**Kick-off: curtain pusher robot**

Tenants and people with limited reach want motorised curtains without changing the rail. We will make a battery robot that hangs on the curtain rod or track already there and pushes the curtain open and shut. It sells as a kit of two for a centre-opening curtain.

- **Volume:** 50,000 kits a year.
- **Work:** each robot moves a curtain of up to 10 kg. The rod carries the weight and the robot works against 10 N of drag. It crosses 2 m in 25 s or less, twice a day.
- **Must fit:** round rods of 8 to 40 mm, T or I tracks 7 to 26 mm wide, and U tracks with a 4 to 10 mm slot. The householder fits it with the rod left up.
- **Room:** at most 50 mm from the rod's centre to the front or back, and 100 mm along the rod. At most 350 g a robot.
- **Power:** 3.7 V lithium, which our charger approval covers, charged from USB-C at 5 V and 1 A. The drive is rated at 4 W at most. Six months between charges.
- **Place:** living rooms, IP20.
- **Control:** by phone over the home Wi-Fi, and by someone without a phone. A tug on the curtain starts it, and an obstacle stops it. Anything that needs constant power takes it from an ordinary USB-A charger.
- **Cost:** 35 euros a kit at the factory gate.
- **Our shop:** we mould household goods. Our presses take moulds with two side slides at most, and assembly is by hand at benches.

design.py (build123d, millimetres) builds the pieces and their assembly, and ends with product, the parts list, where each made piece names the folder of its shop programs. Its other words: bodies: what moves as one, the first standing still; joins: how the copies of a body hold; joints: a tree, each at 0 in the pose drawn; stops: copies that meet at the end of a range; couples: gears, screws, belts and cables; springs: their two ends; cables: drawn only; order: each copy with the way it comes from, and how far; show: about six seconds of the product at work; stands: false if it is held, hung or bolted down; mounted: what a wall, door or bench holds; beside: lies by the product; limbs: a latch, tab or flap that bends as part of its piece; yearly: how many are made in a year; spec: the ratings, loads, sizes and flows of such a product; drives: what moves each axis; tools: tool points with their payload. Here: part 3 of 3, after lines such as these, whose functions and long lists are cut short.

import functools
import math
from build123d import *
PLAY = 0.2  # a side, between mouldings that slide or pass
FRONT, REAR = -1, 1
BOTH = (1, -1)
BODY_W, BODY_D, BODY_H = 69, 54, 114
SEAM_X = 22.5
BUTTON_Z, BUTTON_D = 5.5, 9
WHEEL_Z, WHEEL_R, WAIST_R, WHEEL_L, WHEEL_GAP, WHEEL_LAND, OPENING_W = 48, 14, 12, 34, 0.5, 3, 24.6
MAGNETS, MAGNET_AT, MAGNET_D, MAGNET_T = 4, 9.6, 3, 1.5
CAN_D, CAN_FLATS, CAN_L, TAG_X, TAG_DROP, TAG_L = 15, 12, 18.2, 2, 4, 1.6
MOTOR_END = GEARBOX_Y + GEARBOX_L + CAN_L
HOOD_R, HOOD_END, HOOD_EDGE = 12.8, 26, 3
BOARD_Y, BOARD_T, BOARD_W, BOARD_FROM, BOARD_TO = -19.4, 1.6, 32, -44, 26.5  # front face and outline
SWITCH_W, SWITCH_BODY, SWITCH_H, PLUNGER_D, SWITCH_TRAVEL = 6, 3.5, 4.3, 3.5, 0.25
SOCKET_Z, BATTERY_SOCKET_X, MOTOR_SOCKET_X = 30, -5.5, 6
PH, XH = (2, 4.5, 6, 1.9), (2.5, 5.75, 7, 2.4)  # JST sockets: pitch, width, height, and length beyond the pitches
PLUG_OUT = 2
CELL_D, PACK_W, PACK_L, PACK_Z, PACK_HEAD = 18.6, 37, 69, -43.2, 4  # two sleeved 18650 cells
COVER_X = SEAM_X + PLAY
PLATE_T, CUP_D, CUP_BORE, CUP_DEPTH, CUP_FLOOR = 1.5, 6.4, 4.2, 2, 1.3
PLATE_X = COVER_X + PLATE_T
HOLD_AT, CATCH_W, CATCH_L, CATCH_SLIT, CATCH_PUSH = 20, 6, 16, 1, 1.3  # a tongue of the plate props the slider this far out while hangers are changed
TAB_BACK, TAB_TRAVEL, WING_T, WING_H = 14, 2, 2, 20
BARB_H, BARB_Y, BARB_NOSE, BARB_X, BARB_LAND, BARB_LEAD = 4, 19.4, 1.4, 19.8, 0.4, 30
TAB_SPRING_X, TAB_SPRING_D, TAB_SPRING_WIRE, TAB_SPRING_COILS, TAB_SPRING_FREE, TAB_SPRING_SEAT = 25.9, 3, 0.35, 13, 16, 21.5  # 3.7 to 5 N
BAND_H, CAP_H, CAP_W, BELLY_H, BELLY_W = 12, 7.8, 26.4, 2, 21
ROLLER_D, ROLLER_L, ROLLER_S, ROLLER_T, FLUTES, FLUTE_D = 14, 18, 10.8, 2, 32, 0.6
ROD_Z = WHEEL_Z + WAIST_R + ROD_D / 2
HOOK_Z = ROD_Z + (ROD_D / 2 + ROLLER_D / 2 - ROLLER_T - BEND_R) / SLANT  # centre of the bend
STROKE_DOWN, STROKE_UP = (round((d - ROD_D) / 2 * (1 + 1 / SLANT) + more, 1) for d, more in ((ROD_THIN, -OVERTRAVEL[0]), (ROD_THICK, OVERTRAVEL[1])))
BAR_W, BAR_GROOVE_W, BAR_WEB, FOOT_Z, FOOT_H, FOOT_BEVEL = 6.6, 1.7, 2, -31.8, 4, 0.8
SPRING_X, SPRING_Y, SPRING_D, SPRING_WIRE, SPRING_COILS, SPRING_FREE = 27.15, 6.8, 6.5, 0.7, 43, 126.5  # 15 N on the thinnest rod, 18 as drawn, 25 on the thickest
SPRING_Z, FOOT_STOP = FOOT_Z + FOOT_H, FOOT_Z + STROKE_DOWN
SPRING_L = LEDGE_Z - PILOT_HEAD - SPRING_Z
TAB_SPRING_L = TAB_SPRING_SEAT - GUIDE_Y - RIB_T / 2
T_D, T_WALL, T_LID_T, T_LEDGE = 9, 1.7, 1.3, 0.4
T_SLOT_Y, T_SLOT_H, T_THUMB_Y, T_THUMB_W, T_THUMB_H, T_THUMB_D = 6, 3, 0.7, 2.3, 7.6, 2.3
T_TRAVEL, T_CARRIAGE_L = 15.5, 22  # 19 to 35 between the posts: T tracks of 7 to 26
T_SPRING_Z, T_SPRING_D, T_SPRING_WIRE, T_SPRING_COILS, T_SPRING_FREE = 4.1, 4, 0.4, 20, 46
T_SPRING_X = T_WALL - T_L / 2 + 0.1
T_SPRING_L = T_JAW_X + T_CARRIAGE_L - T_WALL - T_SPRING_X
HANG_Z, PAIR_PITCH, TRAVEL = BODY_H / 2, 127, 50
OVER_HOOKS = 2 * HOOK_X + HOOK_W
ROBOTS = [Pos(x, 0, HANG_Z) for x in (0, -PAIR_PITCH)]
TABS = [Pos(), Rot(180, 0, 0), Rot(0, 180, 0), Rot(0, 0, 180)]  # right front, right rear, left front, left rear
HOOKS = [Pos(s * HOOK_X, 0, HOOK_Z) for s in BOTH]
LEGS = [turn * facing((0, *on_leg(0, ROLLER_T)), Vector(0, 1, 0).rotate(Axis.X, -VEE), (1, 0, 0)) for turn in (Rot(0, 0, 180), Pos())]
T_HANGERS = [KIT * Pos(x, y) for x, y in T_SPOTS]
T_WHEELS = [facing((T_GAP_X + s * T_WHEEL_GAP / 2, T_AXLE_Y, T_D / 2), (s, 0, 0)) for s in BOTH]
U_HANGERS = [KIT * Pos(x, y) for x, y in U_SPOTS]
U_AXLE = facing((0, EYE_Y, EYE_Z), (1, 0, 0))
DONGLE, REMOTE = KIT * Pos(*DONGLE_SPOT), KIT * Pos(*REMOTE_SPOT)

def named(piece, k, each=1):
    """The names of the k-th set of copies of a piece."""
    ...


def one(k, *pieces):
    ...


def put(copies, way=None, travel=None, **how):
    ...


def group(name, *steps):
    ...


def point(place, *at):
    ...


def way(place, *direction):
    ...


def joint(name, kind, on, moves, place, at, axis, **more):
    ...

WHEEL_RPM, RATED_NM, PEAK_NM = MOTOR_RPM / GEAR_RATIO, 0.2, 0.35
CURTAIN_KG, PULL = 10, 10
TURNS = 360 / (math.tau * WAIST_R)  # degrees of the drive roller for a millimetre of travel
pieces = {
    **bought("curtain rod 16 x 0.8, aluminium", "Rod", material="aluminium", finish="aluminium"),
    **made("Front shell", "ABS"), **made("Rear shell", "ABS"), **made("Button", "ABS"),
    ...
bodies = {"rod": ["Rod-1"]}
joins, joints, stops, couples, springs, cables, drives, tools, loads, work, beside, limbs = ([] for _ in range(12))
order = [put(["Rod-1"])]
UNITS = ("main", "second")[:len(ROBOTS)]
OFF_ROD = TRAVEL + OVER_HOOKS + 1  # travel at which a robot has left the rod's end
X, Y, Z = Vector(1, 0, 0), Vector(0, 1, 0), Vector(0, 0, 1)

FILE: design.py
for k, (robot, unit) in enumerate(zip(ROBOTS, UNITS)):
    module, travel, wheel, outward = f"{unit} module", f"{unit} travel", f"{unit} drive", 1 - 2 * k
    bodies[module] = [*one(k, "Front shell", "Rear shell", "Sensor window", "Lamp guide", "Main board", "Switch", "Charging socket", "Battery socket", "Battery plug",
                           "Motor socket", "Motor plug", "Battery", "Battery pad", "Motor", "Gearbox", "Motor cradle", "Nose bearing outer", "Tail bearing inner"),
                      *named("Shell screw", k, 4), *named("Board screw", k, 4)]
    bodies[f"{unit} drive roller"] = [*one(k, "Roller hub", "Roller tread", "Output shaft", "Nose bearing inner", "Tail bearing outer"), *named("Magnet", k, MAGNETS)]
    bodies[f"{unit} button"] = one(k, "Button", "Switch plunger")
    joins += [[*one(k, a, b), how] for a, b, how in (
        ("Switch", "Main board", "solder"), ("Charging socket", "Main board", "solder"), ("Battery socket", "Main board", "solder"), ("Motor socket", "Main board", "solder"),
        ("Battery plug", "Battery socket", "press"), ("Motor plug", "Motor socket", "press"),  # each plug is keyed, and clicks over a detent
        ("Battery pad", "Battery", "glue"), ("Roller tread", "Roller hub", "overmould"), ("Nose bearing inner", "Roller hub", "press"), ("Tail bearing outer", "Roller hub", "press"))]
    joins += [[magnet, f"Roller hub-{k + 1}", "glue"] for magnet in named("Magnet", k, MAGNETS)]
    joints += [joint(travel, "slide", "rod", module, robot, (0, 0, ROD_Z), (outward, 0, 0), range=[OVER_HOOKS - PAIR_PITCH, OFF_ROD], comes_out=True),
               joint(wheel, "hinge", module, f"{unit} drive roller", robot, (0, 0, WHEEL_Z), (0, -outward, 0)),
               joint(f"{unit} button", "slide", module, f"{unit} button", robot, (0, -BODY_D / 2, BUTTON_Z), (0, 1, 0), range=[0, SWITCH_TRAVEL])]
    couples.append({"follows": travel, "drive": wheel, "between": ["Rod-1", f"Roller tread-{k + 1}"], "friction": True, "planet": True, "ratio": 1 / TURNS})
    drives.append({"joint": wheel, "by": one(k, "Gearbox", "Output shaft"), "rated": RATED_NM, "peak": PEAK_NM, "speed": 6 * WHEEL_RPM})
    lead = lambda *stations: [[module, point(robot, *at), list(direction)] for at, direction in stations]
    (pack_plug, motor_plug), aisle = (BOARD_Y + BOARD_T + series[2] + PLUG_OUT for series in (XH, PH)), MOTOR_END + TAG_L / 2
    cables += [{"d": 1.3, "finish": f"{colour} plastic", "through": lead(((x, pack_plug, SOCKET_Z), Y), ((x, 1, SOCKET_Z + 2), Y), ((x, 6.5, PACK_Z + PACK_L), -Z))}  # a loop, to plug the pack in before it is seated
               for x, colour in zip((BATTERY_SOCKET_X - XH[0], BATTERY_SOCKET_X, BATTERY_SOCKET_X + XH[0]), ("red", "black", "yellow"))]
    cables += [{"d": 1, "finish": f"{colour} plastic", "through": lead(((MOTOR_SOCKET_X + s * PH[0] / 2, motor_plug, SOCKET_Z), Y), ((s * TAG_X + 1, 14, SOCKET_Z), Y), ((s * TAG_X, aisle, WHEEL_Z - HOOD_R), Z),
                                                                       ((s * TAG_X, aisle, WHEEL_Z - TAG_DROP - 0.7), Z))} for s, colour in zip(BOTH, ("red", "black"))]
    order += [group(f"{unit} board", put(one(k, "Main board")), put(one(k, "Switch", "Switch plunger"), -Y, 8), put(one(k, "Charging socket"), -Y, 8), put(one(k, "Battery socket", "Motor socket"), Y, 8)),
              group(f"{unit} roller", put(one(k, "Roller hub")), put(one(k, "Roller tread"), Y, 36),
                    put(named("Magnet", k, MAGNETS), -Y, 5), put(one(k, "Nose bearing inner", "Nose bearing outer"), -Y, 6), put(one(k, "Tail bearing inner", "Tail bearing outer"), Y, 6),
                    put(one(k, "Motor", "Gearbox", "Output shaft"), Y, 40), put(one(k, "Motor cradle"), Y, 14)),
              group(f"{unit} battery", put(one(k, "Battery")), put(one(k, "Battery pad"), Y, 6)),
              group(module, put(one(k, "Front shell")), put(one(k, "Sensor window", "Button", "Lamp guide"), Y, 32), put([f"@{unit} board"], Y, 32), put(named("Board screw", k, 4), Y, 28),
                    put([f"@{unit} roller"], Y, 24), put(one(k, "Battery plug", "Motor plug"), Y, 20), put([f"@{unit} battery"], Y, 14),
                    put(one(k, "Rear shell"), Y, 36), put(named("Shell screw", k, 4), Y, 46))]
    latched = module
    for j, (s, hand) in enumerate(zip(BOTH, ("Right", "Left"))):
        n, side = 2 * k + j, f"{unit} {hand.lower()}"
        cover, slider, arm = one(k, f"{hand} cover", f"{hand} slider", f"{hand} arm")
        plate, carrier, cap, knuckle = one(n, "Inner plate", "Hook carrier", "Hook cap", "Knuckle pin")
        guide, coil = one(n, "Spring guide", "Hanger spring")
        bodies[f"{side} cover"] = [cover, plate, *named("Plate screw", n, 4), *named("Tab spring", n, 2), coil, guide]
        bodies[f"{side} hanger"] = [slider, arm, carrier, cap, knuckle, *named("Arm insert", n, 2), *named("Hanger screw", n, 2), *named("Roller pin", n, 2)]
        joins.append([cap, carrier, "weld"])  # ultrasonic
        joins += [[knuckle, arm, "press"], [knuckle, carrier, "press"], *[[bush, arm, "press"] for bush in named("Arm insert", n, 2)]]
        tabs = {f"{side} {end} tab": TAB_TRAVEL for end in ("front", "rear")}
        joints += [joint(f"{side} cover", "slide", module, f"{side} cover", robot, (s * SEAM_X, 0, 0), (s, 0, 0), range=[0, 8], comes_out=True, after=tabs,
                         holds_by=[named("Release tab", n, 2)[0], f"Front shell-{k + 1}"]),
                   joint(f"{side} hanger", "slide", f"{side} cover", f"{side} hanger", robot, (s * SPRING_X, 0, 0), (0, 0, 1), range=[STROKE_DOWN, STROKE_UP], after={wheel: OFF_ROD * TURNS})]
        stops += [{"joint": f"{side} hanger", "at": at, "between": [slider, stop]} for at, stop in ((STROKE_DOWN, cover), (STROKE_UP, guide))]
        root = FOOT_Z + HOLD_AT - CATCH_L
        limbs.append({"name": f"{side} catch", "of": plate, "box": [[COVER_X - PLAY, -(CATCH_W + CATCH_SLIT) / 2, root], [PLATE_X + PLAY, (CATCH_W + CATCH_SLIT) / 2, root + CATCH_L + CATCH_SLIT / 2]],
                      "at": point(robot, s * (COVER_X + PLATE_T / 2), 0, root), "axis": [0, s, 0], "range": [0, math.degrees(CATCH_PUSH / CATCH_L)], "after": {f"{side} hanger": HOLD_AT + PLAY}})
        springs.append({"copy": coil, "from": [f"{side} hanger", point(robot, s * SPRING_X, FRONT * SPRING_Y, SPRING_Z)],
                        "to": [f"{side} cover", point(robot, s * SPRING_X, FRONT * SPRING_Y, SPRING_Z + SPRING_L)]})
        for i, (tab, end) in enumerate(zip(tabs, ("front", "rear"))):
            at, leg, roller = robot * TABS[2 * j + i], robot * HOOKS[j] * LEGS[i], f"{side} {end} roller"
            bodies[tab], bodies[roller] = [named("Release tab", n, 2)[i]], [named("Hook roller", n, 2)[i]]
            joints += [joint(tab, "slide", f"{side} cover", tab, at, (TAB_SPRING_X, -BARB_Y, 0), (0, 1, 0), range=[0, TAB_TRAVEL]),
                       joint(roller, "hinge", f"{side} hanger", roller, leg, (0, 0, ROLLER_S), (0, 0, 1))]
            stops += [{"joint": tab, "at": end_at, "between": [bodies[tab][0], cover]} for end_at in (0, TAB_TRAVEL)]
            couples.append({"follows": roller, "drive": travel, "between": [bodies[roller][0], "Rod-1"], "friction": True, "planet": True, "ratio": (FRONT, REAR)[i] * outward * 360 / (math.pi * ROLLER_D)})
            springs.append({"copy": named("Tab spring", n, 2)[i], "from": [tab, point(at, TAB_SPRING_X, -TAB_SPRING_SEAT, 0)],
                            "to": [f"{side} cover", point(at, TAB_SPRING_X, TAB_SPRING_L - TAB_SPRING_SEAT, 0)]})
            order.append(group(roller, put(bodies[roller]), put([named("Roller pin", n, 2)[i]], way(leg, 0, 0, 1), 30)))
        up_leg = [way(robot * HOOKS[j] * leg, 0, -1, 0) for leg in LEGS]
        order += [group(f"{side} arm", put([arm]), put(named("Arm insert", n, 2), -s * X, 8)),
                  group(f"{side} hook", put([carrier]), *[put([f"@{side} {end} roller"], up, 25) for end, up in zip(("front", "rear"), up_leg)],
                        put([f"@{side} arm"], way(robot * HOOKS[j] * LEGS[1], 0, 0, 1), 16), put([knuckle], s * X, 20), put([cap], Z, 30)),
                  group(f"{side} slider", put([slider]), put([f"@{side} hook"], s * X, 25), put(named("Hanger screw", n, 2), -s * X, 10)),
                  group(guide, put([guide]), put([coil], -Z, 85)),
                  *[group(tab, put(bodies[tab]), put([spring], t * Y, 10)) for tab, spring, t in zip(tabs, named("Tab spring", n, 2), BOTH)],
                  group(f"{side} cover", put([cover]), put([f"@{side} slider"], -s * X, 30), put([f"@{guide}"], -s * X, 12), put([f"@{tab}" for tab in tabs], -s * X, 12), put([plate], -s * X, 10), put(named("Plate screw", n, 4), -s * X, 12)),
                  group(f"{side} latched", put([f"@{side} cover"]), put([f"@{latched}"], -s * X, 60, aside={bodies[tab][0]: [0, t * TAB_TRAVEL, 0] for tab, t in zip(tabs, BOTH)}))]
        latched = f"{side} latched"
    order.append(put([f"@{latched}"], outward * X, OFF_ROD))
    pusher = point(robot, outward * OVER_HOOKS / 2, 0, HOOK_Z + BAND_H)  # the hook's flank meets the curtain's ring
    tools.append({"on": f"Hook carrier-{3 * k + 1}", "at": pusher, "payload_kg": CURTAIN_KG})
    loads.append({"on": f"Hook carrier-{3 * k + 1}", "newtons": PULL, "way": [-outward, 0, 0], "at": pusher})
    work.append({"drive": wheel, "by": "motor", "out": travel, "travel": round(360 / TURNS), "newtons": PULL, "rated": 1000 * RATED_NM})

for k, at in enumerate(T_HANGERS):
    box, lid, jaw, spring = one(k, "T hanger box", "T hanger lid", "T hanger jaw", "Jaw spring")
    studs, wheels, hanger = named("Wheel stud", k, 2), named("T hanger wheel", k, 2), f"T hanger {k + 1}"
    bodies[f"{hanger} jaw"] = [jaw, studs[1]]
    beside += [box, lid, jaw, spring, *studs, *wheels, *one(k, "T hanger insert")]
    joins.append([lid, box, "weld"])  # ultrasonic
    joins += [[studs[0], box, "press"], [studs[1], jaw, "press"], *[[bush, box, "press"] for bush in one(k, "T hanger insert")]]  # the studs are knurled
    joints.append(joint(f"{hanger} jaw", "slide", "rod", f"{hanger} jaw", at, (0, T_SLOT_Y, T_D / 2), (-1, 0, 0), range=[0, T_TRAVEL]))
    stops += [{"joint": f"{hanger} jaw", "at": end_at, "between": [jaw, box]} for end_at in (0, T_TRAVEL)]
    seats = [point(at, T_SPRING_X + run, T_SLOT_Y, T_SPRING_Z) for run in (0, T_SPRING_L)]
    springs.append({"copy": spring, "from": ["rod", seats[0]], "to": [f"{hanger} jaw", seats[1]]})
    for i, (place, on) in enumerate(zip(T_WHEELS, ("rod", f"{hanger} jaw"))):
        bodies[f"{hanger} wheel {i + 1}"] = [wheels[i]]
        joints.append(joint(f"{hanger} wheel {i + 1}", "hinge", on, f"{hanger} wheel {i + 1}", at * place, (0, 0, 0), (0, 0, 1)))
    left, right, face, back = (way(at, *d) for d in ((-1, 0, 0), (1, 0, 0), (0, 0, 1), (0, 0, -1)))
    order += [group(f"{hanger} jaw", put([jaw]), put([wheels[1]], right, 5), put([studs[1]], right, 10), put([lid], right, 30), put([spring], back, 8)),
              group(hanger, put([box]), put(one(k, "T hanger insert"), back, 6), put([wheels[0]], left, 5), put([studs[0]], left, 10), put([f"@{hanger} jaw"], face, 14)),
              put([f"@{hanger}"], way(at, 0, 0, 1), 20)]
for k, at in enumerate(U_HANGERS):
    piece, stem, sleeve, pin = one(k, "U hanger block", "U hanger stem", "U hanger bush", "U hanger pin")
    rollers, hanger = named("U hanger roller", k, 2), f"U hanger {k + 1}"
    bodies[f"{hanger} bar"] = [pin, *rollers]
    beside += [piece, stem, sleeve, pin, *rollers, *one(k, "U hanger insert")]
    joins += [[piece, stem, "overmould"], [sleeve, stem, "press"], *[[roller, pin, "press"] for roller in rollers], *[[bush, piece, "press"] for bush in one(k, "U hanger insert")]]
    joints.append(joint(f"{hanger} bar", "hinge", "rod", f"{hanger} bar", at * U_AXLE, (0, 0, 0), (0, 0, 1)))
    order += [group(hanger, put([stem]), put([piece], way(at, 0, -1, 0), 10),
                    put(one(k, "U hanger insert"), way(at, 0, 0, -1), 6), put([sleeve], way(at, 1, 0, 0), 6), put([pin], way(at, 1, 0, 0), 15),
                    *[put([roller], way(at, s, 0, 0), 10) for roller, s in zip(rollers, BOTH)]), put([f"@{hanger}"], way(at, 0, 0, 1), 20)]
joins += [["Dongle top-1", "Dongle base-1", "weld"],  # ultrasonic
          ["Dongle plug-1", "Dongle board-1", "solder"],
          ["Coin holder-1", "Remote board-1", "solder"], ["Coin cell-1", "Coin holder-1", "press"],
          ["Dongle cap-1", "Dongle plug-1", "press"]]  # it grips by four ribs, and is pulled off by hand for use
face = way(DONGLE, 0, 0, 1)
order += [group("dongle board", put(["Dongle board-1"]), put(["Dongle plug-1"], face, 8)),
          group("dongle", put(["Dongle base-1"]), put(["@dongle board"], face, 10), put(["Dongle top-1"], face, 10), put(["Dongle cap-1"], way(DONGLE, 1, 0, 0), 20)), put(["@dongle"], Z, 20),
          group("remote board", put(["Remote board-1"]), put(["Coin holder-1"], face, 8), put(["Coin cell-1"], face, 8)),
          group("remote", put(["Remote base-1"]), put(["@remote board"], face, 10), put(["Remote face-1"], face, 10), put(named("Remote screw", 0, 4), way(REMOTE, 0, 0, -1), 12)), put(["@remote"], Z, 20)]
hangers = [f"{unit} {hand} hanger" for unit in UNITS for hand in ("right", "left")]

product = {
    "name": "Curtain pusher robot, kit of two",
    "yearly": 50000,
    "pieces": pieces, "bodies": bodies, "joins": joins, "joints": joints, "stops": stops, "couples": couples, "springs": springs, "limbs": limbs, "drives": drives, "tools": tools, "order": order,
    # Rails of each robot
    #   VBUS   5 V 1 A from the charging socket, to the TP4056 charger, which also reads the pack's thermistor
    #   VBAT   3.7 V, 1.3 A at the rated torque and 2.8 A for a moment at the peak on an empty pack, from the protected pack over its AWG 22 lead, the 3 A plug, a 4 A fuse and a 4 A coil
    #   +10V   0.4 A, from the MT3608 boost stage to the bridge of four 30 V, 4 A MOSFETs, which drives the motor over its two-core lead; the boost stage is held back at 0.7 A, the peak torque;
    #          a 600 W suppressor clamps the rail at 15 V when the curtain is pulled by hand
    #   +3V3   20 mA from the regulator: controller, radio, two Hall switches, light and heat sensors, lamps and sounder, all on the main board
    # The ends of travel are taught, and counted by the Hall switches. An obstacle is seen on the shunt as 0.07 A, or 3 N, more than the taught run took:
    # 13 N with the full curtain, where the tread grips with 15 N on the thinnest rod and 18 N as drawn. A run that meets one, or outlasts its taught time, ends.
    # That, the button or the remote's stop key puts bridge and boost stage to sleep. There is no brake.
    "cables": cables,
    "show": [{"move": {name: 18 for name in hangers}, "seconds": 0.8}, {"move": {name: 0 for name in hangers}, "seconds": 0.6},
             {"move": {"main button": SWITCH_TRAVEL}, "seconds": 0.2}, {"move": {"main button": 0}, "seconds": 0.2},
             *[{"move": {f"{unit} drive": run * TURNS for unit in UNITS}, "seconds": seconds, "steady": True} for run, seconds in ((TRAVEL, 0.7), (-20, 1), (TRAVEL, 1), (-20, 1), (0, 0.4))]],
    "stands": False, "mounted": ["Rod-1"],
    "beside": [*beside, *one(0, "Dongle base", "Dongle top", "Dongle cap", "Dongle board", "Dongle plug", "Remote base", "Remote face", "Remote board", "Coin holder", "Coin cell"), *named("Remote screw", 0, 4)],
    "spec": {"grams": 740, "volts": 3.7, "watts": 4, "ip": 20, "work": work, "loads": loads},
}
